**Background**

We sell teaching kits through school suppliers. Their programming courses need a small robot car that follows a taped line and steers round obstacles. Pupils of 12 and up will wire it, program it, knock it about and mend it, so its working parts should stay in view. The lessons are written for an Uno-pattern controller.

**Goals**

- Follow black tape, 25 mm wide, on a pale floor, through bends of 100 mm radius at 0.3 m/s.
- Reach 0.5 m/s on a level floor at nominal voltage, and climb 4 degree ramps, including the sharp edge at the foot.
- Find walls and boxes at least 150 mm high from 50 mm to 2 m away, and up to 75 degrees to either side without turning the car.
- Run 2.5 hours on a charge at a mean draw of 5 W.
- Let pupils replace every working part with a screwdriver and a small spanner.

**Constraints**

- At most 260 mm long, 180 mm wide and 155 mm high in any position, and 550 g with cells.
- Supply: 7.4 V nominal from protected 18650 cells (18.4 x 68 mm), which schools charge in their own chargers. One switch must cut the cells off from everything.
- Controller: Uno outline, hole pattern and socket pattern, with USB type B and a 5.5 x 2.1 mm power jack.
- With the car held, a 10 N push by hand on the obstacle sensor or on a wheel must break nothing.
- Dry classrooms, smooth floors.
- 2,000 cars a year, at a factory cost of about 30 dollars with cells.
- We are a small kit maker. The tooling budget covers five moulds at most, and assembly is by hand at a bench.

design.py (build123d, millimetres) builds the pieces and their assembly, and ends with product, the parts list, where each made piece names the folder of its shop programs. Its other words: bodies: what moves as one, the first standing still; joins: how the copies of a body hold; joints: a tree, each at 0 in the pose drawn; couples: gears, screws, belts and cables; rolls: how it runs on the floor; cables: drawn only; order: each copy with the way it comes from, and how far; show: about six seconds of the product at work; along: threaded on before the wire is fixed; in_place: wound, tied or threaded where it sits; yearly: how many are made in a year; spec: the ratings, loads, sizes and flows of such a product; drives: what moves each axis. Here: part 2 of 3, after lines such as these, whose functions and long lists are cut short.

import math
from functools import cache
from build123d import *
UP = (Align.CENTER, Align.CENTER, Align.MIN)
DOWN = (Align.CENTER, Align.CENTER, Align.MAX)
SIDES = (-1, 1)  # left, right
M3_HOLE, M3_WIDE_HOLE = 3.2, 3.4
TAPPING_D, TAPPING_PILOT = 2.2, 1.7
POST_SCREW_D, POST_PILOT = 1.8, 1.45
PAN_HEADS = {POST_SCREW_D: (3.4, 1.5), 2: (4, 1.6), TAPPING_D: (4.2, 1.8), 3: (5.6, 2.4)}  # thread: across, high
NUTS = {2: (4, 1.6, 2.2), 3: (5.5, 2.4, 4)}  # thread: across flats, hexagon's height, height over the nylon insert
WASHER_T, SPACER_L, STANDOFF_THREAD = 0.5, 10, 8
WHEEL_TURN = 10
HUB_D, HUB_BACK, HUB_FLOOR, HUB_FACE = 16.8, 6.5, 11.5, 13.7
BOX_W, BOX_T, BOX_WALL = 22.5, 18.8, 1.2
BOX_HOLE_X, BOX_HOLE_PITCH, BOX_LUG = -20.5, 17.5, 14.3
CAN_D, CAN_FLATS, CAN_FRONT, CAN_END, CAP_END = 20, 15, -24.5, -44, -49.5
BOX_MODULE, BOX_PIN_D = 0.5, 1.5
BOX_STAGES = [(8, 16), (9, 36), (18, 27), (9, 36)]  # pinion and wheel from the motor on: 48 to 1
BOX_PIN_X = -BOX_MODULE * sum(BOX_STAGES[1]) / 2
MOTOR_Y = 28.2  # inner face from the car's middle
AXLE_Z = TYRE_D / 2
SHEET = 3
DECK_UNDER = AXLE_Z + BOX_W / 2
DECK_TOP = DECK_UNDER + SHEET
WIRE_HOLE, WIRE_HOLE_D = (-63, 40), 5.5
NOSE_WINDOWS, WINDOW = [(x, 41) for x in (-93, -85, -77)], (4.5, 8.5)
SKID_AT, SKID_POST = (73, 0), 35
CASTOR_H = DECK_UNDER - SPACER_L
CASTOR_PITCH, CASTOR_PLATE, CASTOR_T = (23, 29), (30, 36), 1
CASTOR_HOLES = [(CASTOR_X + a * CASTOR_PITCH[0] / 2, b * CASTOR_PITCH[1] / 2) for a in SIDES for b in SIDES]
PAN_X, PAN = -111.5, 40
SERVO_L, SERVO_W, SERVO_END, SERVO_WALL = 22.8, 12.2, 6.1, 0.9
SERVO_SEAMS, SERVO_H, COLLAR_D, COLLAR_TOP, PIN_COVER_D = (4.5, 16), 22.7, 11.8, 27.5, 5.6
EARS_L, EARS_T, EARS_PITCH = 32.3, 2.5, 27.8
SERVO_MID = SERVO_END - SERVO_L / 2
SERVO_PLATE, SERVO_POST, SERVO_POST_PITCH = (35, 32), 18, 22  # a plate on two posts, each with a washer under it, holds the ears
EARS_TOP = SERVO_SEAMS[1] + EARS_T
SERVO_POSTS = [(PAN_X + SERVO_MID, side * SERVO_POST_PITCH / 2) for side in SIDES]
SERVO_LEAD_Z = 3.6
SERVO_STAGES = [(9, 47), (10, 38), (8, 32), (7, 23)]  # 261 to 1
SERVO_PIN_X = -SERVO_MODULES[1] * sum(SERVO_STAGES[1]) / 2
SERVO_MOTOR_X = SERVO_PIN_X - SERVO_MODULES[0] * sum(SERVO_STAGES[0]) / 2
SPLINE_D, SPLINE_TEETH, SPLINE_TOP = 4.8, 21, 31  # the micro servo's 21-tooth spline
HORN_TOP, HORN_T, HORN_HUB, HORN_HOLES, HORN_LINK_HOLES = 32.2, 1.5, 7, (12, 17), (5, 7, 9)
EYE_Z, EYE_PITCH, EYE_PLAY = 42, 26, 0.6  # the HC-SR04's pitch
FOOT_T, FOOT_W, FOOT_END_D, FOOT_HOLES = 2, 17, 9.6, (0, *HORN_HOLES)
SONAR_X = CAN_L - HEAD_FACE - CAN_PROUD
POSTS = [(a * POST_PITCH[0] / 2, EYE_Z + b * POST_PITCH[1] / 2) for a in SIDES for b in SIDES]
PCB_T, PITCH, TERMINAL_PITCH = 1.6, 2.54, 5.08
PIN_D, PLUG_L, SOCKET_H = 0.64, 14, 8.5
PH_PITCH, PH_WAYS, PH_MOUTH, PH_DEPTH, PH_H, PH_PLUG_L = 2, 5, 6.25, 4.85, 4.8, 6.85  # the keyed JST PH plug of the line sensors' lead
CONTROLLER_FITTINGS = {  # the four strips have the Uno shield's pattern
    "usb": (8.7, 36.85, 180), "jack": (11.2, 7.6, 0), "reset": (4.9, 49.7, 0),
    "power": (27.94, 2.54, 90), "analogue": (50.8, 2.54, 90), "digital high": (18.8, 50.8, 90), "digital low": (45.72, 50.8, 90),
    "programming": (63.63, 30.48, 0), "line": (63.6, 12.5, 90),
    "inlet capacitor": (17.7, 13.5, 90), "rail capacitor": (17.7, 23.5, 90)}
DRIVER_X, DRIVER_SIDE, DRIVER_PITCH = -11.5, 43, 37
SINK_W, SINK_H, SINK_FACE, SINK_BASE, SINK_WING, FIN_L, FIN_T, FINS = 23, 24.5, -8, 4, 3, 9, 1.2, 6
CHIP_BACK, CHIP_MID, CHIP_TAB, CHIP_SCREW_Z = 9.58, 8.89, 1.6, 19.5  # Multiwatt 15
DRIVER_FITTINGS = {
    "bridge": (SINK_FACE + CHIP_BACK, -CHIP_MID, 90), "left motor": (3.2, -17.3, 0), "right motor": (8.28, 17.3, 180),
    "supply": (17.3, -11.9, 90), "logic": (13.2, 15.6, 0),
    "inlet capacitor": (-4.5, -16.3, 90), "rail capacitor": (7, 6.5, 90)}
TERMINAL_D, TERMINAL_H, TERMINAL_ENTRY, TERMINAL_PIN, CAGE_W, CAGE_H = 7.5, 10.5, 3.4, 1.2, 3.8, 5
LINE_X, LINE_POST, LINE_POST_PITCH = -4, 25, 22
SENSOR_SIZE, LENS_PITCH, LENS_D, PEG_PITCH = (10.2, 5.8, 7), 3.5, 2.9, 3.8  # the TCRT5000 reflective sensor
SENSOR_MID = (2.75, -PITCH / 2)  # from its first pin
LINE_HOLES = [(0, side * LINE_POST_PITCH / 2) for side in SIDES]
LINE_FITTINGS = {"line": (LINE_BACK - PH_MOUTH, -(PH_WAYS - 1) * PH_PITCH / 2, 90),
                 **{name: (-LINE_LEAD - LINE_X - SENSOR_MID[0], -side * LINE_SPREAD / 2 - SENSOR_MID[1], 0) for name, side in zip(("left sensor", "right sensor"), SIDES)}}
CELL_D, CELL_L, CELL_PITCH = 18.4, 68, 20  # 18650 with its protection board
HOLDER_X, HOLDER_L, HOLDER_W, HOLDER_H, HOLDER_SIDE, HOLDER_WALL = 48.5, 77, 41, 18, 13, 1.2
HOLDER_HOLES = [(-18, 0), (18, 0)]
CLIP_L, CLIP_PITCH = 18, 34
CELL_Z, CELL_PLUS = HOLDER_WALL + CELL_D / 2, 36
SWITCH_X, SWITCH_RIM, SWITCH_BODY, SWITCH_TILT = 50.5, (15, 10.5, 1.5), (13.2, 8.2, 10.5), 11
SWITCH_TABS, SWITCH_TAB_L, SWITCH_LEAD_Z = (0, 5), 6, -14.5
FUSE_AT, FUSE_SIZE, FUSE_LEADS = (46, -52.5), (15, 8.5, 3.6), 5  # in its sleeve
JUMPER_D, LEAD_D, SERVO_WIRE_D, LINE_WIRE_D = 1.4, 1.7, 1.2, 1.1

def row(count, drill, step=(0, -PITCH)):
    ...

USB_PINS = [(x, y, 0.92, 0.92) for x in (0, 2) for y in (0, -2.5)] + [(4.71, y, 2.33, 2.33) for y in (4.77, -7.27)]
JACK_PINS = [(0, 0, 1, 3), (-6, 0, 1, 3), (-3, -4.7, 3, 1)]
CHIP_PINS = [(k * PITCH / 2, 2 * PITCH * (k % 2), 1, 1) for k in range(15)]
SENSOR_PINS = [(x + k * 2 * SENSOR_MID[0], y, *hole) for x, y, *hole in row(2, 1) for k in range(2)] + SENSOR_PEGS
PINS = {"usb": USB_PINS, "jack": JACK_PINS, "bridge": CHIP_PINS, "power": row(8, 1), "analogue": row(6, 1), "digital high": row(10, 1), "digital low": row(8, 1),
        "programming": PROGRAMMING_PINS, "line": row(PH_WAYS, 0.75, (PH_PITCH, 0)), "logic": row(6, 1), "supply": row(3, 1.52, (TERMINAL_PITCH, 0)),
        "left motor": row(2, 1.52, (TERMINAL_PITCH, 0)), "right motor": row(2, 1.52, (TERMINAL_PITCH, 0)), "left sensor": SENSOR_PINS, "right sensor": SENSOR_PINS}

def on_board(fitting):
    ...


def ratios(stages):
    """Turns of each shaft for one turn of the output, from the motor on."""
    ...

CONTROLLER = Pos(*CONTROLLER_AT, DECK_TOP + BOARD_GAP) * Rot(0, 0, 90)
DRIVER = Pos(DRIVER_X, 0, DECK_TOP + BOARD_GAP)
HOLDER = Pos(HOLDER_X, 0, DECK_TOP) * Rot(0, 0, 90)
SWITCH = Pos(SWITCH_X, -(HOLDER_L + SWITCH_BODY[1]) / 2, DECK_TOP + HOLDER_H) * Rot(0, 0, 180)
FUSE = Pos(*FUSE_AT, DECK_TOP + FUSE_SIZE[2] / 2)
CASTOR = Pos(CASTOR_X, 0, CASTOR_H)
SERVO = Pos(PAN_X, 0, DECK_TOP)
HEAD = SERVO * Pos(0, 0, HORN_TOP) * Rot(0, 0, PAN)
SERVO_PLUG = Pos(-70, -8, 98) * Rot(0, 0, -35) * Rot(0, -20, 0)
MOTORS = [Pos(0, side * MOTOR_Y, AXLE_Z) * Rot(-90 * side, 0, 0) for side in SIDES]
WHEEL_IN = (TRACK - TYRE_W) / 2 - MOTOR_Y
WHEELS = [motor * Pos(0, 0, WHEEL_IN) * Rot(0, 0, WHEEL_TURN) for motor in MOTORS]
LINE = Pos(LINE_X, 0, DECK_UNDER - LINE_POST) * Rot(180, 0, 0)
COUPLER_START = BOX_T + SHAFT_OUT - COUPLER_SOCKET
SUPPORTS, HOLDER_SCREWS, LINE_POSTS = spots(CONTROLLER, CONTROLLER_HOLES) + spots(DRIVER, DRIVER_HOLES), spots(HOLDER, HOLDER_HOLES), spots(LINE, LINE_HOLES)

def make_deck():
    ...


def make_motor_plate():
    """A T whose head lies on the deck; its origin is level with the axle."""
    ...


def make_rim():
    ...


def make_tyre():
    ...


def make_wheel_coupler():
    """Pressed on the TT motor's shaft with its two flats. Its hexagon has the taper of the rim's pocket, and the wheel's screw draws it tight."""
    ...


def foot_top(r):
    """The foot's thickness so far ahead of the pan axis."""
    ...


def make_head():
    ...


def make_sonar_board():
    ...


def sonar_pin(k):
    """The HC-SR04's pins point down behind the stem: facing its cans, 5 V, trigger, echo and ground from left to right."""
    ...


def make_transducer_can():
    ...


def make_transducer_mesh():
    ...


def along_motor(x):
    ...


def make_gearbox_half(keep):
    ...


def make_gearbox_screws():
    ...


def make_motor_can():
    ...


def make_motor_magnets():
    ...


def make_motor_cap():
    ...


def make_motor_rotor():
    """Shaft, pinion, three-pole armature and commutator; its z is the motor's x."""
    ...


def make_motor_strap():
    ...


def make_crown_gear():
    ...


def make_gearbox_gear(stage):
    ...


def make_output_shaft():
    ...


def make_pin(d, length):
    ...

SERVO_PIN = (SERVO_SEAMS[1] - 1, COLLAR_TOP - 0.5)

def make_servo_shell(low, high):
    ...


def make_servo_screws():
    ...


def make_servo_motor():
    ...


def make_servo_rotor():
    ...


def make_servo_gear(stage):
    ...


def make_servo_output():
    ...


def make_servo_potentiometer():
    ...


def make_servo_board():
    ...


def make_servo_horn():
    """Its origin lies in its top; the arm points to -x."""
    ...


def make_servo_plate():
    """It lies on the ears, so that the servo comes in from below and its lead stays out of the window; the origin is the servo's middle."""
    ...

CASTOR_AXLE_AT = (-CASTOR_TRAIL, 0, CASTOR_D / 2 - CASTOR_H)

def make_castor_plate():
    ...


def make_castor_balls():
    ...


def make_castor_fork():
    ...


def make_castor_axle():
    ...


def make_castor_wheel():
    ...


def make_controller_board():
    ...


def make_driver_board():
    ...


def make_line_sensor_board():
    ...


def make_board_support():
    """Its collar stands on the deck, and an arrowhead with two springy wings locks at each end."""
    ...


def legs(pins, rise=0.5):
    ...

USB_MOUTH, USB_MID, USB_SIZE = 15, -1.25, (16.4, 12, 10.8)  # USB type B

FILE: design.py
def make_usb_shell():
    with BuildPart() as shell:
        with Locations((USB_MOUTH - USB_SIZE[0] / 2, USB_MID)):
            Box(*USB_SIZE, align=UP)
        fillet(shell.edges().filter_by(Axis.X).group_by(Axis.Z)[-1], 0.6)
        with BuildSketch(Plane.YZ.offset(USB_MOUTH)) as mouth:
            with Locations((USB_MID, USB_SIZE[2] / 2)):
                Rectangle(8.5, 7.8)
            chamfer(mouth.vertices().group_by(Axis.Y)[-1], 1.5)
        extrude(amount=-9, mode=Mode.SUBTRACT)
        add(make_usb_tongue(), mode=Mode.SUBTRACT)
        with BuildSketch(Plane.XZ.offset(-USB_MID)):  # the spring that is lanced up from the top
            Polygon((USB_MOUTH - 12, USB_SIZE[2]), (USB_MOUTH - 4, USB_SIZE[2]), (USB_MOUTH - 4, USB_SIZE[2] + 0.3), (USB_MOUTH - 5.5, USB_SIZE[2] + 0.9), align=None)
        extrude(amount=1.5, both=True)
        with BuildSketch(*[Plane.XZ.offset(side * USB_SIZE[1] / 2 - USB_MID) for side in SIDES]):  # in each side a spring's slit, and two dimples that lock the back
            with Locations((USB_MOUTH - 5.5, USB_SIZE[2] / 2)):
                Rectangle(7, 3.4)
            with Locations((USB_MOUTH - 6, USB_SIZE[2] / 2)):
                Rectangle(7, 2.4, mode=Mode.SUBTRACT)
            with Locations(*[(USB_MOUTH - 12, USB_SIZE[2] / 2 + side * 2.6) for side in SIDES]):
                Rectangle(1.6, 1.4)
        extrude(amount=0.3, both=True, mode=Mode.SUBTRACT)
        add(legs(USB_PINS))
    return shell.part


def make_usb_tongue():
    with BuildPart() as tongue:
        with Locations((USB_MOUTH - 5, USB_MID, USB_SIZE[2] / 2)):
            Box(8, 5.6, 3.2)
        with Locations((USB_MOUTH - 12, USB_MID, USB_SIZE[2] / 2)):
            Box(6, USB_SIZE[1] - 1, USB_SIZE[2] - 1.4)  # the insulator, shut in by the shell
    return tongue.part


JACK_MOUTH, JACK_AXIS, JACK_DEPTH = -13.7, 6.3, 10  # for a 5.5 x 2.1 plug


def make_barrel_jack():
    with BuildPart() as jack:
        with BuildSketch(Plane.YZ.offset(JACK_MOUTH)):
            Rectangle(9, JACK_AXIS, align=(Align.CENTER, Align.MIN))
            with Locations((0, JACK_AXIS)):
                Circle(4.3)
        extrude(amount=14.4)
        with Locations((JACK_MOUTH + 1.75, 0)):
            Box(3.5, 9, 11, align=UP)
        with BuildSketch(Plane.YZ.offset(JACK_MOUTH)):
            with Locations((0, JACK_AXIS)):
                Circle(3.15)
        extrude(amount=JACK_DEPTH, mode=Mode.SUBTRACT)
        add(legs(JACK_PINS, 4))
        add(make_jack_pin(), mode=Mode.SUBTRACT)
    return jack.part


def make_jack_pin():
    with BuildPart() as pin:
        with BuildSketch(Plane.YZ.offset(JACK_MOUTH + 1)):
            with Locations((0, JACK_AXIS)):
                Circle(1)
        extrude(amount=JACK_DEPTH + 1)
        fillet(pin.edges().sort_by(Axis.X)[0], 0.8)
        with BuildSketch(Plane.YZ.offset(JACK_MOUTH + JACK_DEPTH + 2)):  # its riveted head
            with Locations((0, JACK_AXIS)):
                Circle(1.8)
        extrude(amount=1)
    return pin.part


RESET_SIDE, RESET_H, RESET_BUTTON = 5.2, 2.2, 3.2


def make_reset_switch():
    with BuildPart() as switch:
        Box(RESET_SIDE, RESET_SIDE, RESET_H, align=UP)
        chamfer(switch.edges().filter_by(Axis.Z), 0.5)
        with GridLocations(6, 3.8, 2, 2):
            Box(2, 0.7, 0.4, align=UP)  # solder feet
        add(make_reset_button(), mode=Mode.SUBTRACT)
    return switch.part


def make_reset_button():
    with BuildPart() as button:
        with Locations((0, 0, RESET_H)):
            Cylinder(RESET_BUTTON / 2, 2.6)
        fillet(button.edges().sort_by(Axis.Z)[-1], 0.3)
    return button.part


def make_socket_strip(count):
    with BuildPart() as strip:
        with Locations((0, -(count - 1) * PITCH / 2)):
            Box(2.5, count * PITCH, SOCKET_H, align=UP)
        with Locations(*[(x, y, SOCKET_H) for x, y, *_ in row(count, 1)]):
            CounterSinkHole(PIN_D / 2 - 0.01, 0.8, 6.5, 90)
        add(legs(row(count, 1)))
    return strip.part


def make_pin_header(name):
    with BuildPart() as header:
        places = [pin[:2] for pin in PINS[name]]
        with Locations(*places):
            Box(PITCH, PITCH, PITCH, align=UP)
        with Locations(*[(x, y, -PCB_T - 0.9) for x, y in places]):
            Cylinder(PIN_D / 2, PCB_T + 0.9 + PITCH + 6, align=UP)
    return header.part


PH_MID = (PH_WAYS - 1) * PH_PITCH / 2
PH_SEAT = Pos(PH_MID, PH_DEPTH - PH_MOUTH, PH_H / 2) * Rot(90, 0, 0)  # the floor of the socket, with z toward its mouth


def make_line_plug(play=0.0):
    with BuildPart() as plug:
        Box(PH_WAYS * PH_PITCH + play, 3.4 + play, PH_PLUG_L, align=UP)
        with Locations((0, PH_H / 4)):
            Box(3 * PH_PITCH + play, PH_H / 2, PH_PLUG_L, align=UP)  # key
        with Locations((0, 0, PH_PLUG_L)):
            Box(PH_WAYS * PH_PITCH + 1.8, PH_H - 0.3, 1, align=DOWN)  # grip
        with GridLocations(PH_PITCH, 0, PH_WAYS, 1):
            Cylinder(0.24, 4, align=UP, mode=Mode.SUBTRACT)
    return plug.part


def make_line_socket():
    """The plug comes in from -y."""
    with BuildPart() as socket:
        with Locations((PH_MID, -PH_MOUTH)):
            Box(PH_WAYS * PH_PITCH + 1.9, 7.6, PH_H, align=(Align.CENTER, Align.MIN, Align.MIN))
        add(PH_SEAT * make_line_plug(0.1), mode=Mode.SUBTRACT)
        with Locations(PH_SEAT):
            with GridLocations(PH_PITCH, 0, PH_WAYS, 1):
                Cylinder(0.25, 4, align=UP)
        add(legs(PINS["line"]))
    return socket.part


def make_capacitor(high):
    with BuildPart() as capacitor:
        Box(6.6, 6.6, 1, align=UP)
        chamfer(capacitor.edges().filter_by(Axis.Z).group_by(Axis.X)[0], 1)
        Cylinder(3.15, high, align=UP)
        fillet(capacitor.edges().sort_by(Axis.Z)[-1], 0.4)
    return capacitor.part


def make_terminal(count):
    """The wires come in from -y."""
    poles = [(k * TERMINAL_PITCH, 0) for k in range(count)]
    half = TERMINAL_D / 2
    with BuildPart() as block:
        with BuildSketch(Plane.YZ.offset(-TERMINAL_PITCH / 2)):
            Polygon((-half, 0), (half, 0), (half, 7), (half - 1.2, TERMINAL_H), (1.2 - half, TERMINAL_H), (-half, 7), align=None)
        extrude(amount=count * TERMINAL_PITCH)
        with Locations(*[(x, -1, TERMINAL_ENTRY + 0.6) for x, y in poles]):
            Box(CAGE_W, TERMINAL_D - 1.5, CAGE_H, mode=Mode.SUBTRACT)
        with Locations(*[(x, y, TERMINAL_H) for x, y in poles]):
            Cylinder(CAGE_W / 2, TERMINAL_H - TERMINAL_ENTRY, align=DOWN, mode=Mode.SUBTRACT)
        with Locations(*poles):
            Cylinder(TERMINAL_PIN / 2, TERMINAL_ENTRY, align=UP, mode=Mode.SUBTRACT)
    return block.part


def make_terminal_clamp():
    """One pole's cage with its screw and its solder pin."""
    with BuildPart() as cage:
        with Locations((0, 0, TERMINAL_ENTRY)):
            Cylinder(TERMINAL_PIN / 2, TERMINAL_ENTRY + PCB_T + 0.9, align=DOWN)
        with Locations((0, -0.5, TERMINAL_ENTRY + 0.6)):
            Box(CAGE_W, TERMINAL_D - 2.5, CAGE_H)
        with Locations((0, 0, TERMINAL_ENTRY)):
            Box(CAGE_W - 0.5, TERMINAL_D, 2.6, mode=Mode.SUBTRACT)
        with Locations((0, 0, TERMINAL_H - 0.8)):
            Cylinder(CAGE_W / 2 - 0.15, 4, align=DOWN)
            Box(CAGE_W, 0.7, 1.6, mode=Mode.SUBTRACT)
        with Locations((0, 0, TERMINAL_ENTRY + JUMPER_D / 2)):
            Cylinder(1.25, 2, align=UP)  # the screw's tip, run down on the wire
    return cage.part


def make_bridge_chip():
    with BuildPart() as chip:
        with Locations((CHIP_MID, CHIP_BACK, 4.5)):
            Box(20, 4.9, 10.7, align=(Align.CENTER, Align.MAX, Align.MIN))
            Box(20, CHIP_TAB, 17.8, align=(Align.CENTER, Align.MAX, Align.MIN))
        with Locations((CHIP_MID, CHIP_BACK, CHIP_SCREW_Z)):
            Cylinder(1.8, 2 * CHIP_TAB, rotation=(90, 0, 0), mode=Mode.SUBTRACT)
        add(legs(CHIP_PINS, 4.9))
        with Locations(*[(x, 2.6, 4.9) for x, y, *_ in CHIP_PINS[::2]]):
            Box(0.8, 6, 0.5)
    return chip.part


def sink_profile():
    """Across the extrusion: fins toward -x, and a wing on each side of the chip."""
    with BuildSketch() as profile:
        Rectangle(SINK_BASE, SINK_W, align=(Align.MAX, Align.CENTER))
        with Locations((-SINK_BASE - FIN_L / 2, 0)):
            with GridLocations(0, (SINK_W - FIN_T) / (FINS - 1), 1, FINS):
                Rectangle(FIN_L, FIN_T)
        with Locations((SINK_WING / 2, 0)):
            with GridLocations(0, SINK_W - FIN_T, 1, 2):
                Rectangle(SINK_WING, FIN_T)
    return profile.sketch


def make_heat_sink():
    with BuildPart() as sink:
        extrude(sink_profile(), amount=SINK_H)
        with Locations(Pos(0, 0, CHIP_SCREW_Z) * Rot(0, 90, 0)):
            Cylinder(1.5, SINK_BASE, align=DOWN, mode=Mode.SUBTRACT)  # M3
    return sink.part


def make_sensor_housing():
    """Each lens sits in a well of its own, so that a wall stands between them."""
    with BuildPart() as housing:
        with Locations(SENSOR_MID):
            Box(*SENSOR_SIZE, align=UP)
        chamfer(housing.edges().filter_by(Axis.Z).group_by(Axis.X)[-1], 1.6)
        with Locations(*[lens_seat(side) for side in SIDES]):
            Cylinder(LENS_D / 2, SENSOR_SIZE[2], align=UP, mode=Mode.SUBTRACT)
        add(legs(SENSOR_PINS))
    return housing.part


def lens_seat(side):
    return Pos(SENSOR_MID[0] + side * LENS_PITCH / 2, SENSOR_MID[1], SENSOR_SIZE[2] / 2)


def make_infrared_lens():
    with BuildPart() as lens:
        Cylinder(LENS_D / 2, SENSOR_SIZE[2] / 2 - 0.1, align=UP)
        fillet(lens.edges().sort_by(Axis.Z)[-1], LENS_D / 2 - 0.1)
    return lens.part


def make_jumper_plug(pin):
    """The housing stands on z = 0; below it a pin, or in it a socket."""
    with BuildPart() as plug:
        Box(2.5, 2.5, PLUG_L, align=UP)
        chamfer(plug.edges().filter_by(Axis.Z), 0.2)
        with Locations((1.25, 0, 6)):
            Box(0.6, 1.3, 3, mode=Mode.SUBTRACT)  # the contact's latch window
        if pin:
            Cylinder(PIN_D / 2, 6, align=DOWN)
        else:
            Cylinder(PIN_D / 2 - 0.01, 6.5, align=UP, mode=Mode.SUBTRACT)
    return plug.part


SERVO_PLUG_L = 19


def make_servo_plug():
    with BuildPart() as plug:
        Box(2.7, 3 * PITCH + 0.2, SERVO_PLUG_L, align=UP)
        with Locations((0, 0, 12)):
            Box(3.7, 3 * PITCH + 1.2, SERVO_PLUG_L - 12, align=UP)
    return plug.part


# ---------------------------------------------------------------- supply

CELLS = [(side * CELL_PITCH / 2, side) for side in SIDES]  # across the holder, and the way its plus points


def make_cell_holder():
    with BuildPart() as tray:
        Box(HOLDER_L, HOLDER_W, HOLDER_H, align=UP)
        fillet(tray.edges().filter_by(Axis.Z), 1)
        with Locations((0, 0, HOLDER_WALL)):
            Box(HOLDER_L - 3, HOLDER_W - 2.2, HOLDER_H, align=UP, mode=Mode.SUBTRACT)
            Box(HOLDER_L - 3, 1.2, 6, align=UP)
        with BuildSketch(Plane.XZ):  # low sides, with two clips each
            with Locations((0, HOLDER_SIDE)):
                Rectangle(HOLDER_L - 8, HOLDER_H, align=(Align.CENTER, Align.MIN))
                with GridLocations(CLIP_PITCH, 0, 2, 1):
                    RectangleRounded(CLIP_L, 8, 1.5, mode=Mode.SUBTRACT)
        extrude(amount=HOLDER_W, both=True, mode=Mode.SUBTRACT)
        with BuildSketch(*[Plane.YZ.offset(side * CLIP_PITCH / 2) for side in SIDES]):  # barbs on the clips
            wall = HOLDER_W / 2 - 1.1
            Polygon((wall, CELL_Z + 2), (wall, CELL_Z + 6), (wall - 0.75, CELL_Z + 3.6), align=None)
            mirror(about=Plane.YZ)
        extrude(amount=CLIP_L / 2 - 2, both=True)
        with Locations(*[(x, y, HOLDER_WALL) for x, y in HOLDER_HOLES]):
            Cylinder(3.5, HOLDER_H, align=UP, mode=Mode.SUBTRACT)
            CounterSinkHole(M3_HOLE / 2, 2.8, counter_sink_angle=90)
    return tray.part


def make_cell_contacts():
    wall = HOLDER_L / 2 - 1.5
    length = wall - 0.4 + CELL_PLUS - CELL_L  # the last turn is drawn a wire's radius into the cell that it presses
    coil = Helix(pitch=length / 3, height=length, radius=5.5, cone_angle=-18)
    with BuildPart() as spring:
        with BuildSketch(Plane(coil @ 0, z_dir=coil % 0)):
            Circle(0.35)
        sweep(path=coil, is_frenet=True)
    with BuildPart() as contacts:
        with Locations(*[(end * (wall - 0.2), y, CELL_Z) for y, way in CELLS for end in SIDES]):
            Box(0.4, 14, 13)
        with Locations((wall - 0.2, 0, CELL_Z + 2)):
            Box(0.4, CELL_PITCH, 3)  # the bridge that puts the cells in series
        with Locations(*[Pos(way * CELL_PLUS, y, CELL_Z) * Rot(0, 90 * way, 0) for y, way in CELLS]):
            Cylinder(3, wall - CELL_PLUS, align=UP)
        with Locations(*[Pos(-way * (wall - 0.4), y, CELL_Z) * Rot(0, 90 * way, 0) for y, way in CELLS]):
            add(spring.part)
    return contacts.part


def make_cell():
    with BuildPart() as cell:
        Cylinder(CELL_D / 2, CELL_L - 1.2, align=UP)
        chamfer(cell.edges().filter_by(GeomType.CIRCLE), 0.45)
        Cylinder(3.3, CELL_L, align=UP)
    return cell.part


def make_fuse():
    with BuildPart() as fuse:
        Box(*FUSE_SIZE)
        fillet(fuse.edges().filter_by(Axis.X), FUSE_SIZE[2] / 3)
    return fuse.part


def make_switch_housing():
    long, wide, deep = SWITCH_BODY
    with BuildPart() as housing:
        Box(*SWITCH_RIM, align=UP)
        chamfer(housing.faces().sort_by(Axis.Z)[-1].edges(), 0.5)
        Box(*SWITCH_BODY, align=DOWN)
        with BuildSketch(Plane.XZ):  # snap wedges
            Polygon((long / 2, -0.8), (long / 2, -7), (long / 2 + 0.7, -2.4), align=None)
            mirror(about=Plane.YZ)
        extrude(amount=2, both=True)
        with Locations((0, 0, -4)):
            Box(long - 2, wide - 1.4, 10, align=UP, mode=Mode.SUBTRACT)
        with Locations((0, 0, SWITCH_RIM[2] / 2)):
            Cylinder(0.55, wide - 0.4, rotation=(90, 0, 0), mode=Mode.SUBTRACT)
        with Locations(*[(x, 0, -deep) for x in SWITCH_TABS]):
            Box(0.6, 2.8, SWITCH_TAB_L, align=DOWN)
    return housing.part


def make_switch_glue():
    """Hot-melt: a fillet between the switch and the holder's end, which lies at -y, and a bed on the deck that takes the finger's press and covers the tabs."""
    long, wide, deep = SWITCH_BODY
    with BuildPart() as glue:
        with Locations((long / 2, -wide / 2, 1 - deep)):
            Sphere(1)
        scale(by=(3.2, 4, 8), about=(long / 2, -wide / 2, 1 - deep))
        Box(2 * long, wide, 2 * HOLDER_H, mode=Mode.INTERSECT)
        with BuildSketch(Plane.XY.offset(-HOLDER_H)) as bed:
            with Locations((0.5, 0.5)):
                Rectangle(long + 1, wide + 1)
            fillet(bed.vertices().group_by(Axis.Y)[-1], 2)
        extrude(amount=HOLDER_H - deep)
        Box(*SWITCH_BODY, align=DOWN, mode=Mode.SUBTRACT)
        add(make_switch_housing(), mode=Mode.SUBTRACT)
        with Locations((0, 0, SWITCH_LEAD_Z)):
            Cylinder(LEAD_D / 2 + 0.3, 2 * long, rotation=(0, 90, 0), mode=Mode.SUBTRACT)  # where the two leads lie
    return glue.part


def make_switch_rocker():
    r, top = SWITCH_BODY[0] / 2 - 1.15, 1.9
    rise = r * math.tan(math.radians(SWITCH_TILT))
    with BuildPart() as rocker:
        with BuildSketch(Plane.XZ):
            Circle(r)
            Polygon((0, top), (-r, top + rise), (-r, -2), (r, -2), (r, top + rise), align=None, mode=Mode.INTERSECT)
        extrude(amount=SWITCH_BODY[1] / 2 - 0.85, both=True)
        Cylinder(0.5, SWITCH_BODY[1] - 0.5, rotation=(90, 0, 0))
    return rocker.part


# ---------------------------------------------------------------- fasteners

@cache
def make_pan_screw(d, length):
    across, high = PAN_HEADS[d]
    with BuildPart() as screw:
        Cylinder(across / 2, high, align=UP)
        fillet(screw.edges().sort_by(Axis.Z)[-1], 0.55 * high)
        Cylinder(d / 2, length, align=DOWN)
        chamfer(screw.edges().sort_by(Axis.Z)[0], 0.12 * d)
        with Locations(*[Pos(0, 0, high) * Rot(0, 0, turn) for turn in (0, 90)]):
            Box(0.5 * across, 0.12 * across, high, mode=Mode.SUBTRACT)
    return screw.part


def make_countersunk_screw():
    """M3 x 10, with a head of 5.5."""
    with BuildPart() as screw:
        Cone(1.5, 2.75, 1.25, align=DOWN)
        Cylinder(1.5, 10, align=DOWN)
        with PolarLocations(0, 2, angular_range=180):
            Box(2.8, 0.7, 1.6, mode=Mode.SUBTRACT)
    return screw.part


@cache
def make_hexagon(d, flats, high):
    """A nut's body or a threaded spacer."""
    with BuildPart() as nut:
        Cylinder(0.59 * flats, high, align=UP)
        chamfer(nut.edges().filter_by(GeomType.CIRCLE), 0.08 * flats)
        with BuildSketch():
            RegularPolygon(flats / 2, 6, major_radius=False)
        extrude(amount=high, mode=Mode.INTERSECT)
        Cylinder(d / 2, high, align=UP, mode=Mode.SUBTRACT)
    return nut.part


def make_standoff(length):
    """Hexagonal, and tapped M3 from both ends."""
    flats = NUTS[3][0]
    with BuildPart() as standoff:
        Cylinder(0.59 * flats, length, align=UP)
        chamfer(standoff.edges().filter_by(GeomType.CIRCLE), 0.08 * flats)
        with BuildSketch():
            RegularPolygon(flats / 2, 6, major_radius=False, rotation=30)
        extrude(amount=length, mode=Mode.INTERSECT)
        with Locations((0, 0, 0), (0, 0, length - STANDOFF_THREAD)):
            Cylinder(1.5, STANDOFF_THREAD, align=UP, mode=Mode.SUBTRACT)
    return standoff.part


def make_lock_nut(d):
    flats, hexagon, high = NUTS[d]
    with BuildPart() as nut:
        Cylinder(0.47 * flats, high, align=UP)
        fillet(nut.edges().sort_by(Axis.Z)[-1], 0.3)
        Cylinder(d / 2, high, align=UP, mode=Mode.SUBTRACT)
        add(make_hexagon(d, flats, hexagon))
    return nut.part


def make_sleeve(bore, outside, high):
    with BuildPart() as sleeve:
        Cylinder(outside / 2, high, align=UP)
        Cylinder(bore / 2, high, align=UP, mode=Mode.SUBTRACT)
    return sleeve.part


# ---------------------------------------------------------------- plugs

FLIP = Rot(180, 0, 0)


def fitted(board, fittings, name):
    return board * on_board(fittings[name])


def on_controller(name):
    return fitted(CONTROLLER, CONTROLLER_FITTINGS, name)


def on_driver(name):
    return fitted(DRIVER, DRIVER_FITTINGS, name)


def on_line(name):
    return fitted(LINE, LINE_FITTINGS, name)


CONTROLLER_PINS = {"servo 5V": ("power", 1), "5V": ("power", 4), "sonar GND": ("power", 5), "GND": ("power", 6), "VIN": ("power", 7), "servo GND": ("digital high", 3),
                   **{f"D{n}": ("digital high", 17 - n) for n in (12, 11, 10, 9, 8)}, **{f"D{n}": ("digital low", 7 - n) for n in (7, 6, 5, 4)}}
PIN_PLUGS = {name: on_controller(strip) * Pos(0, -k * PITCH, SOCKET_H) for name, (strip, k) in CONTROLLER_PINS.items()}
LOGIC_PLUGS = [on_driver("logic") * Pos(0, -k * PITCH, PITCH) for k in range(6)]
SONAR_PLUGS = [HEAD * sonar_pin(k) for k in range(4)]
LINE_SOCKETS, SENSORS = [on_controller("line"), on_line("line")], [on_line("left sensor"), on_line("right sensor")]
MOTOR_TERMINALS = ("left motor", "right motor")
BOX_TURNS, SERVO_TURNS = ratios(BOX_STAGES), ratios(SERVO_STAGES)
BOLTS = [motor * Pos(BOX_HOLE_X, side * BOX_HOLE_PITCH / 2) for motor in MOTORS for side in SIDES]

if __name__ == "__main__":
    motor_plate, servo_plate, rim, tyre, coupler = make_motor_plate(), make_servo_plate(), make_rim(), make_tyre(), make_wheel_coupler()
    inner_half, outer_half, box_screws = make_gearbox_half(Keep.BOTTOM), make_gearbox_half(Keep.TOP), make_gearbox_screws()
    can, magnets, cap, rotor, strap = make_motor_can(), make_motor_magnets(), make_motor_cap(), make_motor_rotor(), make_motor_strap()
    crown, second, third, shaft, box_pin = make_crown_gear(), make_gearbox_gear(1), make_gearbox_gear(2), make_output_shaft(), make_pin(BOX_PIN_D, BOX_T - BOX_WALL)
    eye, mesh, sensor, lens = make_transducer_can(), make_transducer_mesh(), make_sensor_housing(), make_infrared_lens()
    pin_plug, socket_plug, strip, terminal, cell = make_jumper_plug(True), make_jumper_plug(False), make_socket_strip(8), make_terminal(2), make_cell()
    low_capacitor, tall_capacitor, countersunk = make_capacitor(5.4), make_capacitor(9.9), make_countersunk_screw()
    m3_nut, m2_nut, washer = make_lock_nut(3), make_lock_nut(2), make_sleeve(2.7, 6, WASHER_T)
    brass_spacer, line_post = make_hexagon(3, NUTS[3][0], SPACER_L), make_standoff(LINE_POST)
    support, line_socket, line_plug, terminal_clamp = make_board_support(), make_line_socket(), make_line_plug(), make_terminal_clamp()
    eyes = [HEAD * Pos(SONAR_X, side * EYE_PITCH / 2, EYE_Z) * Rot(0, -90, 0) for side in SIDES]
    assembly = Compound(children=[
        Pos(0, 0, DECK_UNDER) * make_deck(),  # Deck-1
        *[motor * Pos(BOX_HOLE_X, 0, z) * Rot(0, 0, 90 + 90 * side) * motor_plate for motor, side in zip(MOTORS, SIDES) for z in (-SHEET, BOX_T)],  # Motor plate
        *[bolt * Pos(0, 0, BOX_T + SHEET) * make_pan_screw(3, 30) for bolt in BOLTS],  # Motor bolt
        *[bolt * Pos(0, 0, -SHEET) * FLIP * m3_nut for bolt in BOLTS],  # M3 nut
        *[motor * inner_half for motor in MOTORS],  # Gearbox inner half
        *[motor * outer_half for motor in MOTORS],  # Gearbox outer half
        *[motor * box_screws for motor in MOTORS],  # Gearbox screws
        *[motor * Pos(BOX_PIN_X, 0, BOX_WALL / 2) * box_pin for motor in MOTORS],  # Gearbox pin
        *[motor * can for motor in MOTORS],  # Motor can
        *[motor * magnets for motor in MOTORS],  # Motor magnets
        *[motor * cap for motor in MOTORS],  # Motor cap
        *[motor * strap for motor in MOTORS],  # Motor strap
        *[motor * along_motor(0) * Rot(0, 0, WHEEL_TURN * BOX_TURNS[0]) * rotor for motor in MOTORS],  # Motor rotor
        *[motor * Pos(BOX_PIN_X, 0) * Rot(0, 0, WHEEL_TURN * BOX_TURNS[1]) * crown for motor in MOTORS],  # Crown gear
        *[motor * Rot(0, 0, WHEEL_TURN * BOX_TURNS[2]) * second for motor in MOTORS],  # Second gear
        *[motor * Pos(BOX_PIN_X, 0) * Rot(0, 0, WHEEL_TURN * BOX_TURNS[3]) * third for motor in MOTORS],  # Third gear
        *[motor * Rot(0, 0, WHEEL_TURN) * shaft for motor in MOTORS],  # Output shaft
        *[wheel * Pos(0, 0, COUPLER_START - WHEEL_IN) * coupler for wheel in WHEELS],  # Wheel coupler
        *[wheel * rim for wheel in WHEELS],  # Rim
        *[wheel * tyre for wheel in WHEELS],  # Tyre
        *[wheel * Pos(0, 0, HUB_FACE) * washer for wheel in WHEELS],  # Wheel washer
        *[wheel * Pos(0, 0, HUB_FACE + WASHER_T) * make_pan_screw(TAPPING_D, 19) for wheel in WHEELS],  # Wheel screw
        CASTOR * make_castor_plate(),  # Castor plate-1
        CASTOR * make_castor_balls(),  # Castor balls-1
        CASTOR * make_castor_fork(),  # Castor fork-1
        CASTOR * Pos(CASTOR_AXLE_AT) * Rot(90, 0, 0) * make_castor_axle(),  # Castor axle-1
        CASTOR * Pos(CASTOR_AXLE_AT) * Rot(90, 0, 0) * make_castor_wheel(),  # Castor wheel-1
        *[Pos(x, y, CASTOR_H) * brass_spacer for x, y in CASTOR_HOLES],  # Brass spacer
        *[Pos(x, y, CASTOR_H - CASTOR_T) * FLIP * make_pan_screw(3, 5) for x, y in CASTOR_HOLES],  # Spacer screw
        *[Pos(x, y, DECK_TOP) * make_pan_screw(3, 8) for x, y in [*CASTOR_HOLES, *LINE_POSTS, SKID_AT]],  # Deck screw
        Pos(*SKID_AT, DECK_UNDER - SKID_POST) * make_standoff(SKID_POST),  # Skid post-1
        Pos(*SKID_AT, DECK_UNDER - SKID_POST) * FLIP * make_pan_screw(3, 6),  # Skid-1
        SERVO * make_servo_shell(0, SERVO_SEAMS[0]),  # Servo bottom case-1
        SERVO * make_servo_shell(*SERVO_SEAMS),  # Servo middle case-1
        SERVO * make_servo_shell(SERVO_SEAMS[1], COLLAR_TOP),  # Servo top case-1
        SERVO * make_servo_screws(),  # Servo screws-1
        SERVO * make_servo_motor(),  # Servo motor-1
        SERVO * make_servo_potentiometer(),  # Servo potentiometer-1
        SERVO * make_servo_board(),  # Servo board-1
        SERVO * Pos(SERVO_PIN_X, 0, SERVO_PIN[0]) * make_pin(1, SERVO_PIN[1] - SERVO_PIN[0]),  # Servo pin-1
        SERVO * Pos(SERVO_MOTOR_X, 0) * Rot(0, 0, PAN * SERVO_TURNS[0]) * make_servo_rotor(),  # Servo rotor-1
        SERVO * Pos(SERVO_PIN_X, 0) * Rot(0, 0, PAN * SERVO_TURNS[1]) * make_servo_gear(0),  # Servo first gear-1
        SERVO * Rot(0, 0, PAN * SERVO_TURNS[2]) * make_servo_gear(1),  # Servo second gear-1
        SERVO * Pos(SERVO_PIN_X, 0) * Rot(0, 0, PAN * SERVO_TURNS[3]) * make_servo_gear(2),  # Servo third gear-1

        SERVO * Rot(0, 0, PAN) * make_servo_output(),  # Servo output-1
        *[Pos(x, y, DECK_TOP) * make_sleeve(3.2, 7, WASHER_T) for x, y in SERVO_POSTS],  # Post washer
        *[Pos(x, y, DECK_TOP + WASHER_T) * make_standoff(SERVO_POST) for x, y in SERVO_POSTS],  # Servo post
        *[Pos(x, y, DECK_UNDER) * FLIP * make_pan_screw(3, 8) for x, y in SERVO_POSTS],  # Deck screw
        SERVO * Pos(SERVO_MID, 0, EARS_TOP) * servo_plate,  # Servo plate-1
        *[Pos(x, y, DECK_TOP + EARS_TOP + SHEET) * make_pan_screw(3, 10) for x, y in SERVO_POSTS],  # Plate screw
        *[SERVO * Pos(SERVO_MID + side * EARS_PITCH / 2, 0, EARS_TOP + SHEET) * make_pan_screw(2, 10) for side in SIDES],  # Ear screw
        HEAD * make_servo_horn(),  # Servo horn-1
        HEAD * make_head(),  # Head-1
        *[HEAD * Pos(-r, 0, foot_top(r)) * make_pan_screw(2, 8) for r in FOOT_HOLES],  # Head screw
        *[HEAD * Pos(-r, 0, -HORN_T) * Rot(0, 0, 30) * FLIP * m2_nut for r in HORN_HOLES],  # M2 nut
        *[SERVO * Pos(SERVO_MID + side * EARS_PITCH / 2, 0, SERVO_SEAMS[1]) * Rot(0, 0, 30) * FLIP * m2_nut for side in SIDES],  # M2 nut
        HEAD * make_sonar_board(),  # Range finder board-1
        *[place * eye for place in eyes],  # Transducer can
        *[place * mesh for place in eyes],  # Transducer mesh
        *[HEAD * Pos(SONAR_X + PCB_T, y, z) * Rot(0, 90, 0) * make_pan_screw(POST_SCREW_D, 6) for y, z in POSTS],  # Range finder screw
        CONTROLLER * make_controller_board(),  # Controller board-1
        on_controller("usb") * make_usb_shell(),  # USB socket-1
        on_controller("usb") * make_usb_tongue(),  # USB tongue-1
        on_controller("jack") * make_barrel_jack(),  # Barrel jack-1
        on_controller("jack") * make_jack_pin(),  # Jack pin-1
        on_controller("reset") * make_reset_switch(),  # Reset switch-1
        on_controller("reset") * make_reset_button(),  # Reset button-1
        on_controller("analogue") * make_socket_strip(6),  # Six-way strip-1
        *[on_controller(name) * strip for name in ("power", "digital low")],  # Eight-way strip
        on_controller("digital high") * make_socket_strip(10),  # Ten-way strip-1
        on_controller("programming") * make_pin_header("programming"),  # Programming header-1
        *[on_controller(name) * low_capacitor for name in ("inlet capacitor", "rail capacitor")],  # Low capacitor
        DRIVER * make_driver_board(),  # Driver board-1
        on_driver("bridge") * make_bridge_chip(),  # Bridge chip-1
        DRIVER * Pos(SINK_FACE, 0, PCB_T) * make_heat_sink(),  # Heat sink-1
        DRIVER * Pos(SINK_FACE + CHIP_TAB, 0, PCB_T + CHIP_SCREW_Z) * Rot(0, 90, 0) * make_pan_screw(3, 6),  # Chip screw-1
        *[on_driver(name) * terminal for name in MOTOR_TERMINALS],  # Motor terminal
        on_driver("supply") * make_terminal(3),  # Supply terminal-1
        *[on_driver(name) * Pos(x, y) * terminal_clamp for name in MOTOR_TERMINALS for x, y, *_ in PINS[name]],  # Motor clamp
        *[on_driver("supply") * Pos(x, y) * terminal_clamp for x, y, *_ in PINS["supply"]],  # Supply clamp
        on_driver("logic") * make_pin_header("logic"),  # Logic header-1
        *[on_driver(name) * tall_capacitor for name in ("inlet capacitor", "rail capacitor")],  # Tall capacitor
        *[Pos(x, y, DECK_TOP) * support for x, y in SUPPORTS],  # Board support
        *[Pos(x, y, DECK_UNDER) * FLIP * m3_nut for x, y in HOLDER_SCREWS],  # M3 nut
        LINE * make_line_sensor_board(),  # Line sensor board-1
        *[place * sensor for place in SENSORS],  # Sensor housing
        *[place * lens_seat(1) * lens for place in SENSORS],  # Infrared emitter
        *[place * lens_seat(-1) * lens for place in SENSORS],  # Infrared receiver
        *[place * line_socket for place in LINE_SOCKETS],  # Line socket
        *[place * PH_SEAT * line_plug for place in LINE_SOCKETS],  # Line plug
        *[LINE * Pos(x, y) * FLIP * line_post for x, y in LINE_HOLES],  # Sensor post
        *[LINE * Pos(x, y, PCB_T) * make_pan_screw(3, 5) for x, y in LINE_HOLES],  # Spacer screw
        HOLDER * make_cell_holder(),  # Cell holder-1
        HOLDER * make_cell_contacts(),  # Cell contacts-1
        *[Pos(x, y, DECK_TOP + HOLDER_WALL - 0.05) * countersunk for x, y in HOLDER_SCREWS],  # Holder screw
        *[HOLDER * Pos(way * (CELL_PLUS - CELL_L), y, CELL_Z) * Rot(0, 90 * way, 0) * cell for y, way in CELLS],  # Cell
        SWITCH * make_switch_housing(),  # Switch housing-1
        SWITCH * Pos(0, 0, SWITCH_RIM[2] / 2) * Rot(0, -SWITCH_TILT, 0) * make_switch_rocker(),  # Switch rocker-1
        SWITCH * make_switch_glue(),  # Switch glue-1
        FUSE * make_fuse(),  # Fuse-1
        *[place * pin_plug for place in PIN_PLUGS.values()],  # Pin plug
        *[place * socket_plug for place in LOGIC_PLUGS + SONAR_PLUGS],  # Socket plug
        SERVO_PLUG * make_servo_plug(),  # Servo plug-1
    ])


# ---------------------------------------------------------------- wiring

def copies(name, *numbers):
    """Name-1 to Name-n, or from one number to another."""
    first, last = (1, *numbers)[-2:]
    return [f"{name}-{k}" for k in range(first, last + 1)]


def point(place, *offset):
    return (place * Pos(*offset)).position


def leaving(place, z=PLUG_L, body="chassis"):
    """Where a wire leaves a plug, and which way."""
    return body, point(place, 0, 0, z), place.z_axis.direction


def wire(colour, d, start, route, end, shift=(0, 0, 0)):
    """From start along the route, set aside by shift, to end. Each end is a body, a place and the way out."""
    places = [Vector(start[1]), *[Vector(p) + Vector(shift) for p in route], Vector(end[1])]
    ways = [Vector(start[2]), *[(b - a).normalized() + (c - b).normalized() for a, b, c in zip(places, places[1:], places[2:])], -Vector(end[2])]
    bodies = [start[0], *["chassis"] * len(route), end[0]]
    return {"d": d, "finish": f"{colour} plastic", "through": [[body, [round(v, 2) for v in p], [round(v, 2) for v in way.normalized()]] for body, p, way in zip(bodies, places, ways)]}


def clamp(name, pole, aside=0.0):
    place = on_driver(name) * Pos(pole * TERMINAL_PITCH + aside, 0, TERMINAL_ENTRY)
    return "chassis", place.position, -place.y_axis.direction


def switch_tab(k, way):
    return "chassis", point(SWITCH, SWITCH_TABS[k], 0, SWITCH_LEAD_Z), way


def fuse_lead(side):
    return "chassis", point(FUSE, FUSE_SIZE[0] / 2, side * FUSE_LEADS / 2, 0), (1, 0, 0)


def motor_wires(k, side):
    name = MOTOR_TERMINALS[k]
    hole_x, hole_y = WIRE_HOLE
    lift = (6, 2)[k]  # the right pair runs under the line sensors' lead
    for pole, off in enumerate(SIDES):
        tab = "chassis", point(MOTORS[k], CAN_END - 4, 5.5 * off * side, BOX_T / 2 - CAN_FLATS / 2 - 1.2), (-1, 0, 0)
        x = clamp(name, pole)[1].X
        outer = x > DRIVER_X + 6
        lane = hole_y + (1 if outer else -1)
        below = [(hole_x + 8, side * (MOTOR_Y + 1.5), tab[1].Z), (hole_x - 3, side * (lane - 5), (tab[1].Z + AXLE_Z + 4) / 2), (hole_x - 1.5, side * lane, DECK_UNDER - 0.5)]
        above = [(hole_x + 1.5, side * lane, DECK_TOP + 0.8), (hole_x + 10, side * (lane + 3), DECK_TOP + lift), (-25, side * (lane + 2), DECK_TOP + 7), (x - 2, side * (lane - 4), DECK_TOP + 9), (x, side * 25, DECK_TOP + 8)]
        yield wire("red", LEAD_D, tab, below + above, clamp(name, pole))


def line_wires():
    """A ribbon, pin to pin: up behind the axle, forward under the deck's middle, and through a window beside the controller. Each place has the way across it."""
    x, y = NOSE_WINDOWS[-1]
    across, along = Vector(0, -1), Vector(-1, 0)
    route = [*[(place, across) for place in ((16, 0, 18), (21, 0, 28), (15, 0, 38), (2, 0, 40), (-52, 0, 40))], ((-70, 8, 39), across + along), ((x, 24, 35), along), ((x, y - 5, 35.5), across + 2 * along),
             ((x, y, DECK_UNDER - 2), across), ((x, y, DECK_TOP + 2), across), ((x + 4, y + 3, 56), across), ((-63, y + 6, 58), across + along / 2), ((-57.5, y + 1, 55.5), along)]
    for k, colour in enumerate(("red", "black", "yellow", "green", "white")):
        aside = k - (PH_WAYS - 1) / 2
        end, start = [leaving(socket * PH_SEAT * Pos(aside * PH_PITCH, 0), PH_PLUG_L) for socket in LINE_SOCKETS]
        yield wire(colour, LINE_WIRE_D, start, [Vector(place) + way.normalized() * aside * (LINE_WIRE_D + 0.1) for place, way in route], end)


def servo_wires():
    hank = [(-98.5, -4, 53), (-96.5, -12, 68), (-98, -17, 76), (-102, -22, 69), (-104, -24, 55), (-101, -28, 49), (-98, -31, 55), (-97, -29, 70), (-94, -25, 76), (-90, -21, 70),
            (-83, -16, 59), (-74, -11, 67), (-68, -9, 86)]
    for k, colour in zip((-1, 0, 1), ("brown", "red", "orange")):
        start = "chassis", point(SERVO, SERVO_END - 2.4, -k * SERVO_WIRE_D, SERVO_LEAD_Z), (1, 0, 0)
        yield wire(colour, SERVO_WIRE_D, start, hank, leaving(SERVO_PLUG * Pos(0, -k * PITCH) * FLIP, 0), (k, -0.7 * k, 0))
    routes = (("green", "servo GND", [(-81, -3, 120), (-90, -5, 114), (-93, -8, 99)]), ("red", "servo 5V", [(-80, -7, 121), (-81, -10, 112), (-69, -13, 94), (-50, -10, 82)]),
              ("blue", "D4", [(-80, -5, 121), (-85, -1, 110), (-90, 11, 88)]))
    for k, (colour, pin, route) in zip((-1, 0, 1), routes):
        yield wire(colour, JUMPER_D, leaving(SERVO_PLUG * Pos(0, -k * PITCH), SERVO_PLUG_L), route, leaving(PIN_PLUGS[pin]))


def sonar_wires():
    forward = [(-101, 4, 106), (-85, 1, 119), (-61, 1, 126), (-39, 1, 122), (-28, 1, 108), (-34, 1, 91)]
    near = [(-103, 9, 106), (-96, 6, 113), (-89, 4, 104)]
    for k, (colour, pin, route) in enumerate((("red", "5V", forward), ("blue", "D12", near), ("purple", "D5", near), ("grey", "sonar GND", forward))):
        loop = tuple(point(HEAD * sonar_pin(k), 6, 0, PLUG_L + 5))
        shift = Vector(0, 1.6 * (k - 1), -0.6 * k)
        yield wire(colour, JUMPER_D, leaving(SONAR_PLUGS[k], body="head"), [Vector(loop) - shift, *route], leaving(PIN_PLUGS[pin]), shift)


def logic_wires():
    arch = [(-93, 6, 92), (-89, 6, 108), (-78, 6, 118), (-57, 6, 123), (-34, 6, 117), (-9, 6, 108), (1, 6, 90)]
    for k, (colour, pin) in enumerate(zip(("white", "grey", "brown", "purple", "blue", "blue"), ("D6", "D7", "D8", "D9", "D10", "D11"))):
        yield wire(colour, JUMPER_D, leaving(PIN_PLUGS[pin]), arch, leaving(LOGIC_PLUGS[k]), (0, 1.5 * (2.5 - k), 0))


HOLDER_PLUS, HOLDER_MINUS = [("chassis", point(HOLDER, -HOLDER_L / 2, y, 4), (0, -1, 0)) for y, way in CELLS]

# Rails:
#   7.4 V, 0.7 A running, 1.1 A at the wheels' rated torque and 2.3 A with both stalled: two protected 18650 cells, the resettable fuse, which holds 1.1 A and trips by 2.2 A,
#     the rocker switch (3 A), which is the stop and cuts every drive, and the driver's supply terminal (0.5 mm2). Behind it a MOSFET blocks reversed cells. They are charged outside the car.
#   7.4 V, 0.25 A running and 0.65 A at most: from that terminal to the controller's VIN and GND (jumpers), and through a diode to its step-down converter.
#   5 V, 0.3 A running and 0.8 A at most: that converter (2 A), for the chip, the servo (0.7 A stalled), the range finder (15 mA) and the line sensors (35 mA).
#   3.3 V, 150 mA at most: a regulator on the controller, for its 3.3 V pin; the car takes nothing from it.
#   5 V, 40 mA: the driver's regulator, for the bridge's logic.
# Left and right motor (5.4 V behind the bridge, 1 A stalled there): bridge A and B, 2 A each, by two red leads each; D6 and D11 set the speed, D7 to D10 the way.
#   Resistors hold both bridges off while the controller starts.
# Servo: pulse from D4 by its lead, plug and three jumpers; its potentiometer stays inside it. Range finder: trigger D12, echo D5, by four jumpers with a slack loop.
# Line sensors: their levels go to A0 and A1, and A2 darkens the emitters so that daylight is subtracted, by a five-core lead with keyed plugs. The program learns
#   black and white by swinging over the tape, so there is no trimmer. They look down from 10.7
CABLES = [
    wire("red", LEAD_D, HOLDER_PLUS, [(61, -44, 52.5), (63, -50, 52), (60, -54.5, 50)], fuse_lead(-1)),
    wire("red", LEAD_D, fuse_lead(1), [(58, -50, 49), (61.5, -46.5, 49.3), (58, -42.6, 50.7)], switch_tab(0, (1, 0, 0))),
    wire("red", LEAD_D, switch_tab(1, (-1, 0, 0)), [(41, -42.6, 50.7), (34, -46, 49), (24, -42, 49), (21, -28, 50), (20, -17, 53), (15, -12.7, 55)], clamp("supply", 0, -0.8)),
    wire("black", LEAD_D, HOLDER_MINUS, [(35, -44, 54), (26, -42, 56), (24, -18, 58), (18, -8, 56)], clamp("supply", 1, -0.8)),
    wire("red", JUMPER_D, leaving(PIN_PLUGS["VIN"]), [(-45, 9, 90), (-43, 8, 104), (-33, 5, 113), (-20, 0, 113), (-1, -6, 102), (13, -13, 76), (18, -12, 62)], clamp("supply", 0, 0.9)),
    wire("black", JUMPER_D, leaving(PIN_PLUGS["GND"]), [(-42, 6, 87), (-36, 5, 105), (-26, 3, 112), (-11, 0, 111), (8, -5, 97), (20, -7, 75), (20, -6, 62)], clamp("supply", 1, 0.9)),
    *[cable for k, side in enumerate(SIDES) for cable in motor_wires(k, side)],
    *logic_wires(), *sonar_wires(), *servo_wires(), *line_wires()]


# ---------------------------------------------------------------- product

GEAR_MOTOR = "TT gearbox motor 1:48, 3-6 V, 200 rpm and 1.2 A stalled at 6 V, shaft on both sides"
SERVO_UNIT = "hobby servo MG90S 13 g with spur gearbox, metal gears and output, 5 V, 0.7 A, 0.18 N m"
CASTOR_UNIT = "swivel castor, top plate 30 x 36, 25 x 13 polypropylene, 10 kg"
SONAR_UNIT = "ultrasonic range finder HC-SR04, 5 V 15 mA"
HOLDER_UNIT = "battery holder 2 x 18650, 77 x 41 x 18, leads, 7.4 V"
SWITCH_UNIT = "rectangular rocker switch 15 x 10.5, 1-pole, 3 A"
USB_UNIT = "USB type B board socket"
JACK_UNIT = "DC board socket for a 5.5 x 2.1 plug, 2.5 A"
RESET_UNIT = "surface-mount tact switch 5.2 x 5.2, 50 mA"
TERMINAL_UNIT = "{}-pole screw terminal KF301, 5.08 mm, 10 A".format
SENSOR_UNIT = "reflective infrared sensor TCRT5000 with daylight filter, range 0.2 to 15 mm, 20 mA"


def made(folder, material, finish, **more):
    return {"folder": folder, "material": material, "finish": finish, **more}


def bought(name, material, finish, grams, **more):
    return {"bought": name, "material": material, "finish": finish, "grams": grams, **more}


def thread(male, d, pitch, start, end):
    return [{"male": male, "d": d, "pitch": pitch, "from": [0, 0, start], "to": [0, 0, end]}]


def both_ends(length):
    return thread(False, 3, 0.5, 0, STANDOFF_THREAD) + thread(False, 3, 0.5, length, length - STANDOFF_THREAD)


def hinge(name, on, place, **more):
    return {"name": name, "type": "hinge", "on": on, "moves": name, "at": list(place.position), "axis": list(place.z_axis.direction), **more}


def put(names, way, travel):
    return {"put": [names] if isinstance(names, str) else names, "from": list(way), "travel": travel}


ABOVE, BELOW = (0, 0, 1), (0, 0, -1)
BEHIND_HEAD = tuple(HEAD.x_axis.direction)
HANDS = list(zip(("left", "right"), (1, 2), SIDES, MOTORS))
MOTOR_TRAIN = {"rotor": "Motor rotor", "crown gear": "Crown gear", "second gear": "Second gear", "third gear": "Third gear", "wheel": "Output shaft"}
MOTOR_PARTS = ["Gearbox inner half", "Gearbox outer half", "Gearbox screws", "Gearbox pin", "Motor can", "Motor magnets", "Motor cap", "Motor strap", *MOTOR_TRAIN.values()]
SERVO_TRAIN = {"servo rotor": "Servo rotor-1", "servo first gear": "Servo first gear-1", "servo second gear": "Servo second gear-1", "servo third gear": "Servo third gear-1", "head": "Servo output-1"}
SERVO_PARTS = [f"Servo {name}-1" for name in ("bottom case", "middle case", "top case", "screws", "motor", "potentiometer", "board", "pin")] + list(SERVO_TRAIN.values())
SONAR_PARTS = ["Range finder board-1", *copies("Transducer can", 2), *copies("Transducer mesh", 2)]
ON_CONTROLLER = ["USB socket-1", "Barrel jack-1", "Reset switch-1", "Six-way strip-1", *copies("Eight-way strip", 2), "Ten-way strip-1", "Programming header-1", "Line socket-1", *copies("Low capacitor", 2)]
ON_DRIVER = ["Bridge chip-1", *copies("Motor terminal", 2), "Supply terminal-1", "Logic header-1", *copies("Tall capacitor", 2)]
ON_LINE = [*copies("Sensor housing", 2), "Line socket-2"]
INSIDE = {"USB socket-1": ["USB tongue-1"], "Barrel jack-1": ["Jack pin-1"], "Reset switch-1": ["Reset button-1"], "Supply terminal-1": copies("Supply clamp", 3),
          **{f"Motor terminal-{n}": copies("Motor clamp", 2 * n - 1, 2 * n) for n in (1, 2)}, **{f"Sensor housing-{n}": [f"Infrared emitter-{n}", f"Infrared receiver-{n}"] for n in (1, 2)}}
STRIPS = {"power": "Eight-way strip-1", "digital low": "Eight-way strip-2", "digital high": "Ten-way strip-1"}
HEADERS = ["Logic header-1"] * 6 + ["Range finder board-1"] * 4


def placed(parts, way, travel):
    """A step for each part, with the rest of its unit."""
    return [put([part, *INSIDE.get(part, ())], way, travel) for part in parts]


def couples(train, stages):
    """Each shaft follows the next one toward the output."""
    return [{"follows": fast, "drive": slow, "ratio": -wheel / pinion, "between": [train[fast], train[slow]], "unit": True} for fast, slow, (pinion, wheel) in zip(train, list(train)[1:], stages)]


product = {
    "name": "Line-following, obstacle-avoiding robot car",
    "yearly": 2000,
    "pieces": {
        "Deck": made("deck", "acrylic", "#c8873a plastic"),
        "Motor plate": made("motor_plate", "acrylic", "clear"),
        "Servo plate": made("servo_plate", "aluminium 5052-H32", "aluminium"),
        "Rim": made("rim", "ABS", "#2f8ae0 paint"),
        "Tyre": made("tyre", "rubber NR", "black rubber"),
        "Wheel coupler": made("wheel_coupler", "ABS", "yellow plastic"),
        "Head": made("head", "ABS", "#e6e2dc plastic"),
        "Heat sink": made("heat_sink", "aluminium 6063-T6", "#1b1d1e anodised", threads=[{"male": False, "d": 3, "pitch": 0.5, "from": [0, 0, CHIP_SCREW_Z], "to": [-SINK_BASE, 0, CHIP_SCREW_Z]}]),
        "Controller board": made("controller_board", "FR4", "#1c3c5a plastic"),
        "Driver board": made("driver_board", "FR4", "#b3261e plastic"),
        "Line sensor board": made("line_sensor_board", "FR4", "#16181a plastic"),
        "Gearbox inner half": bought(GEAR_MOTOR, "ABS", "#e3c914 plastic", 3.6),
        "Gearbox outer half": bought(GEAR_MOTOR, "ABS", "#e3c914 plastic", 3.6),
        "Gearbox screws": bought(GEAR_MOTOR, "steel", "zinc steel", 0.6),  # two, drawn as one piece, as are the two magnets
        "Gearbox pin": bought(GEAR_MOTOR, "steel", "steel", 0.2),
        "Motor can": bought(GEAR_MOTOR, "steel", "zinc steel", 6),
        "Motor magnets": bought(GEAR_MOTOR, "ferrite", "dark grey", 4),
        "Motor cap": bought(GEAR_MOTOR, "nylon", "black plastic", 1.3),
        "Motor strap": bought(GEAR_MOTOR, "PVC", "#d9d6cc plastic", 0.5, flexible=True),
        "Motor rotor": bought(GEAR_MOTOR, "steel and copper", "copper", 6.5),
        "Crown gear": bought(GEAR_MOTOR, "acetal", "white plastic", 0.5),
        "Second gear": bought(GEAR_MOTOR, "acetal", "white plastic", 1.1),
        "Third gear": bought(GEAR_MOTOR, "acetal", "white plastic", 0.7),
        "Output shaft": bought(GEAR_MOTOR, "acetal", "white plastic", 1.4),
        "Servo bottom case": bought(SERVO_UNIT, "PC", "#2444b4 plastic", 0.6),
        "Servo middle case": bought(SERVO_UNIT, "PC", "#2444b4 plastic", 1.1),
        "Servo top case": bought(SERVO_UNIT, "PC", "#2c52c8 plastic", 1.1),
        "Servo screws": bought(SERVO_UNIT, "steel", "zinc steel", 0.5),  # four, drawn as one piece
        "Servo motor": bought(SERVO_UNIT, "steel", "zinc steel", 2.4),
        "Servo rotor": bought(SERVO_UNIT, "steel and copper", "copper", 1.3),
        "Servo potentiometer": bought(SERVO_UNIT, "nylon", "green plastic", 0.5),
        "Servo board": bought(SERVO_UNIT, "FR4", "green plastic", 0.4),
        "Servo pin": bought(SERVO_UNIT, "steel", "steel", 0.1),
        "Servo first gear": bought(SERVO_UNIT, "brass", "brass", 0.7),
        "Servo second gear": bought(SERVO_UNIT, "brass", "brass", 0.85),
        "Servo third gear": bought(SERVO_UNIT, "brass", "brass", 1.05),
        "Servo output": bought(SERVO_UNIT, "brass", "brass", 2.8, threads=thread(False, 2, 0.4, SPLINE_TOP, SPLINE_TOP - 6)),
        "Servo horn": bought("single-arm horn for a 4.8 mm, 21-tooth spline", "nylon", "black plastic", 0.3),  # its two outer holes are drilled out for M2
        "Servo plug": bought("3-pole in-line plug and socket, 2.54 mm pitch, 3 A, on the lead", "nylon", "dark grey plastic", 0.8),  # the lead's socket with three jumpers' pins in it, drawn as one piece
        "Switch glue": bought("hot-melt resin glue", "EVA resin", "#9c9cb4 plastic", 1),
        "Castor plate": bought(CASTOR_UNIT, "steel", "zinc steel", 11),
        "Castor balls": bought(CASTOR_UNIT, "steel", "steel", 1),  # two rings of loose balls, drawn as one piece that stays with the plate
        "Castor fork": bought(CASTOR_UNIT, "steel", "zinc steel", 10),
        "Castor axle": bought(CASTOR_UNIT, "steel", "steel", 2),
        "Castor wheel": bought(CASTOR_UNIT, "PP", "#dcdee0 plastic", 5),
        "Range finder board": bought(SONAR_UNIT, "FR4", "#1c5aa0 plastic", 4.5),
        "Transducer can": bought(SONAR_UNIT, "aluminium", "aluminium", 1.4),
        "Transducer mesh": bought(SONAR_UNIT, "nylon", "#262626 plastic", 0.6),
        "USB socket": bought(USB_UNIT, "brass", "nickel", 3),
        "USB tongue": bought(USB_UNIT, "PBT", "white plastic", 0.2),
        "Barrel jack": bought(JACK_UNIT, "PBT", "black plastic", 1),
        "Jack pin": bought(JACK_UNIT, "brass", "nickel", 0.3),
        "Reset switch": bought(RESET_UNIT, "nylon and steel", "nickel", 0.15),
        "Reset button": bought(RESET_UNIT, "nylon", "#d8402c plastic", 0.03),
        "Six-way strip": bought("6-way socket strip, 2.54 mm, 3 A", "PBT", "black plastic", 0.5),
        "Eight-way strip": bought("8-way socket strip, 2.54 mm, 3 A", "PBT", "black plastic", 0.6),
        "Ten-way strip": bought("10-way socket strip, 2.54 mm, 3 A", "PBT", "black plastic", 0.8),
        "Programming header": bought("straight 2 x 3-pin header, 2.54 mm", "PBT", "black plastic", 0.4),
        "Line socket": bought("JST PH side-entry board socket S5B-PH-K, 5-way, 2 A", "nylon", "white plastic", 0.4),
        "Line plug": bought("JST PH plug PHR-5, 5-way, 2 A", "nylon", "white plastic", 0.25),
        "Logic header": bought("straight 6-pin header, 2.54 mm", "PBT", "black plastic", 0.4),
        "Low capacitor": bought("electrolytic capacitor 47 uF 25 V, 6.3 x 5.4", "aluminium", "aluminium", 0.3),
        "Tall capacitor": bought("electrolytic capacitor 220 uF 16 V, 6.3 x 9.9", "aluminium", "aluminium", 0.5),
        "Bridge chip": bought("L298N dual H-bridge, Multiwatt 15, 2 A", "copper and epoxy", "black plastic", 5),
        "Motor terminal": bought(TERMINAL_UNIT(2), "nylon", "#1668c8 plastic", 0.6),
        "Motor clamp": bought(TERMINAL_UNIT(2), "brass", "nickel", 0.5),
        "Supply terminal": bought(TERMINAL_UNIT(3), "nylon", "#1668c8 plastic", 0.9),
        "Supply clamp": bought(TERMINAL_UNIT(3), "brass", "nickel", 0.5),
        "Sensor housing": bought(SENSOR_UNIT, "PC", "black plastic", 0.4),
        "Infrared emitter": bought(SENSOR_UNIT, "epoxy", "#7fa8d8 plastic", 0.05),
        "Infrared receiver": bought(SENSOR_UNIT, "epoxy", "black plastic", 0.05),
        "Pin plug": bought("jumper wire pin plug, 2.54 mm, 3 A", "nylon", "black plastic", 0.15),
        "Socket plug": bought("jumper wire socket plug, 2.54 mm, 3 A", "nylon", "black plastic", 0.15),
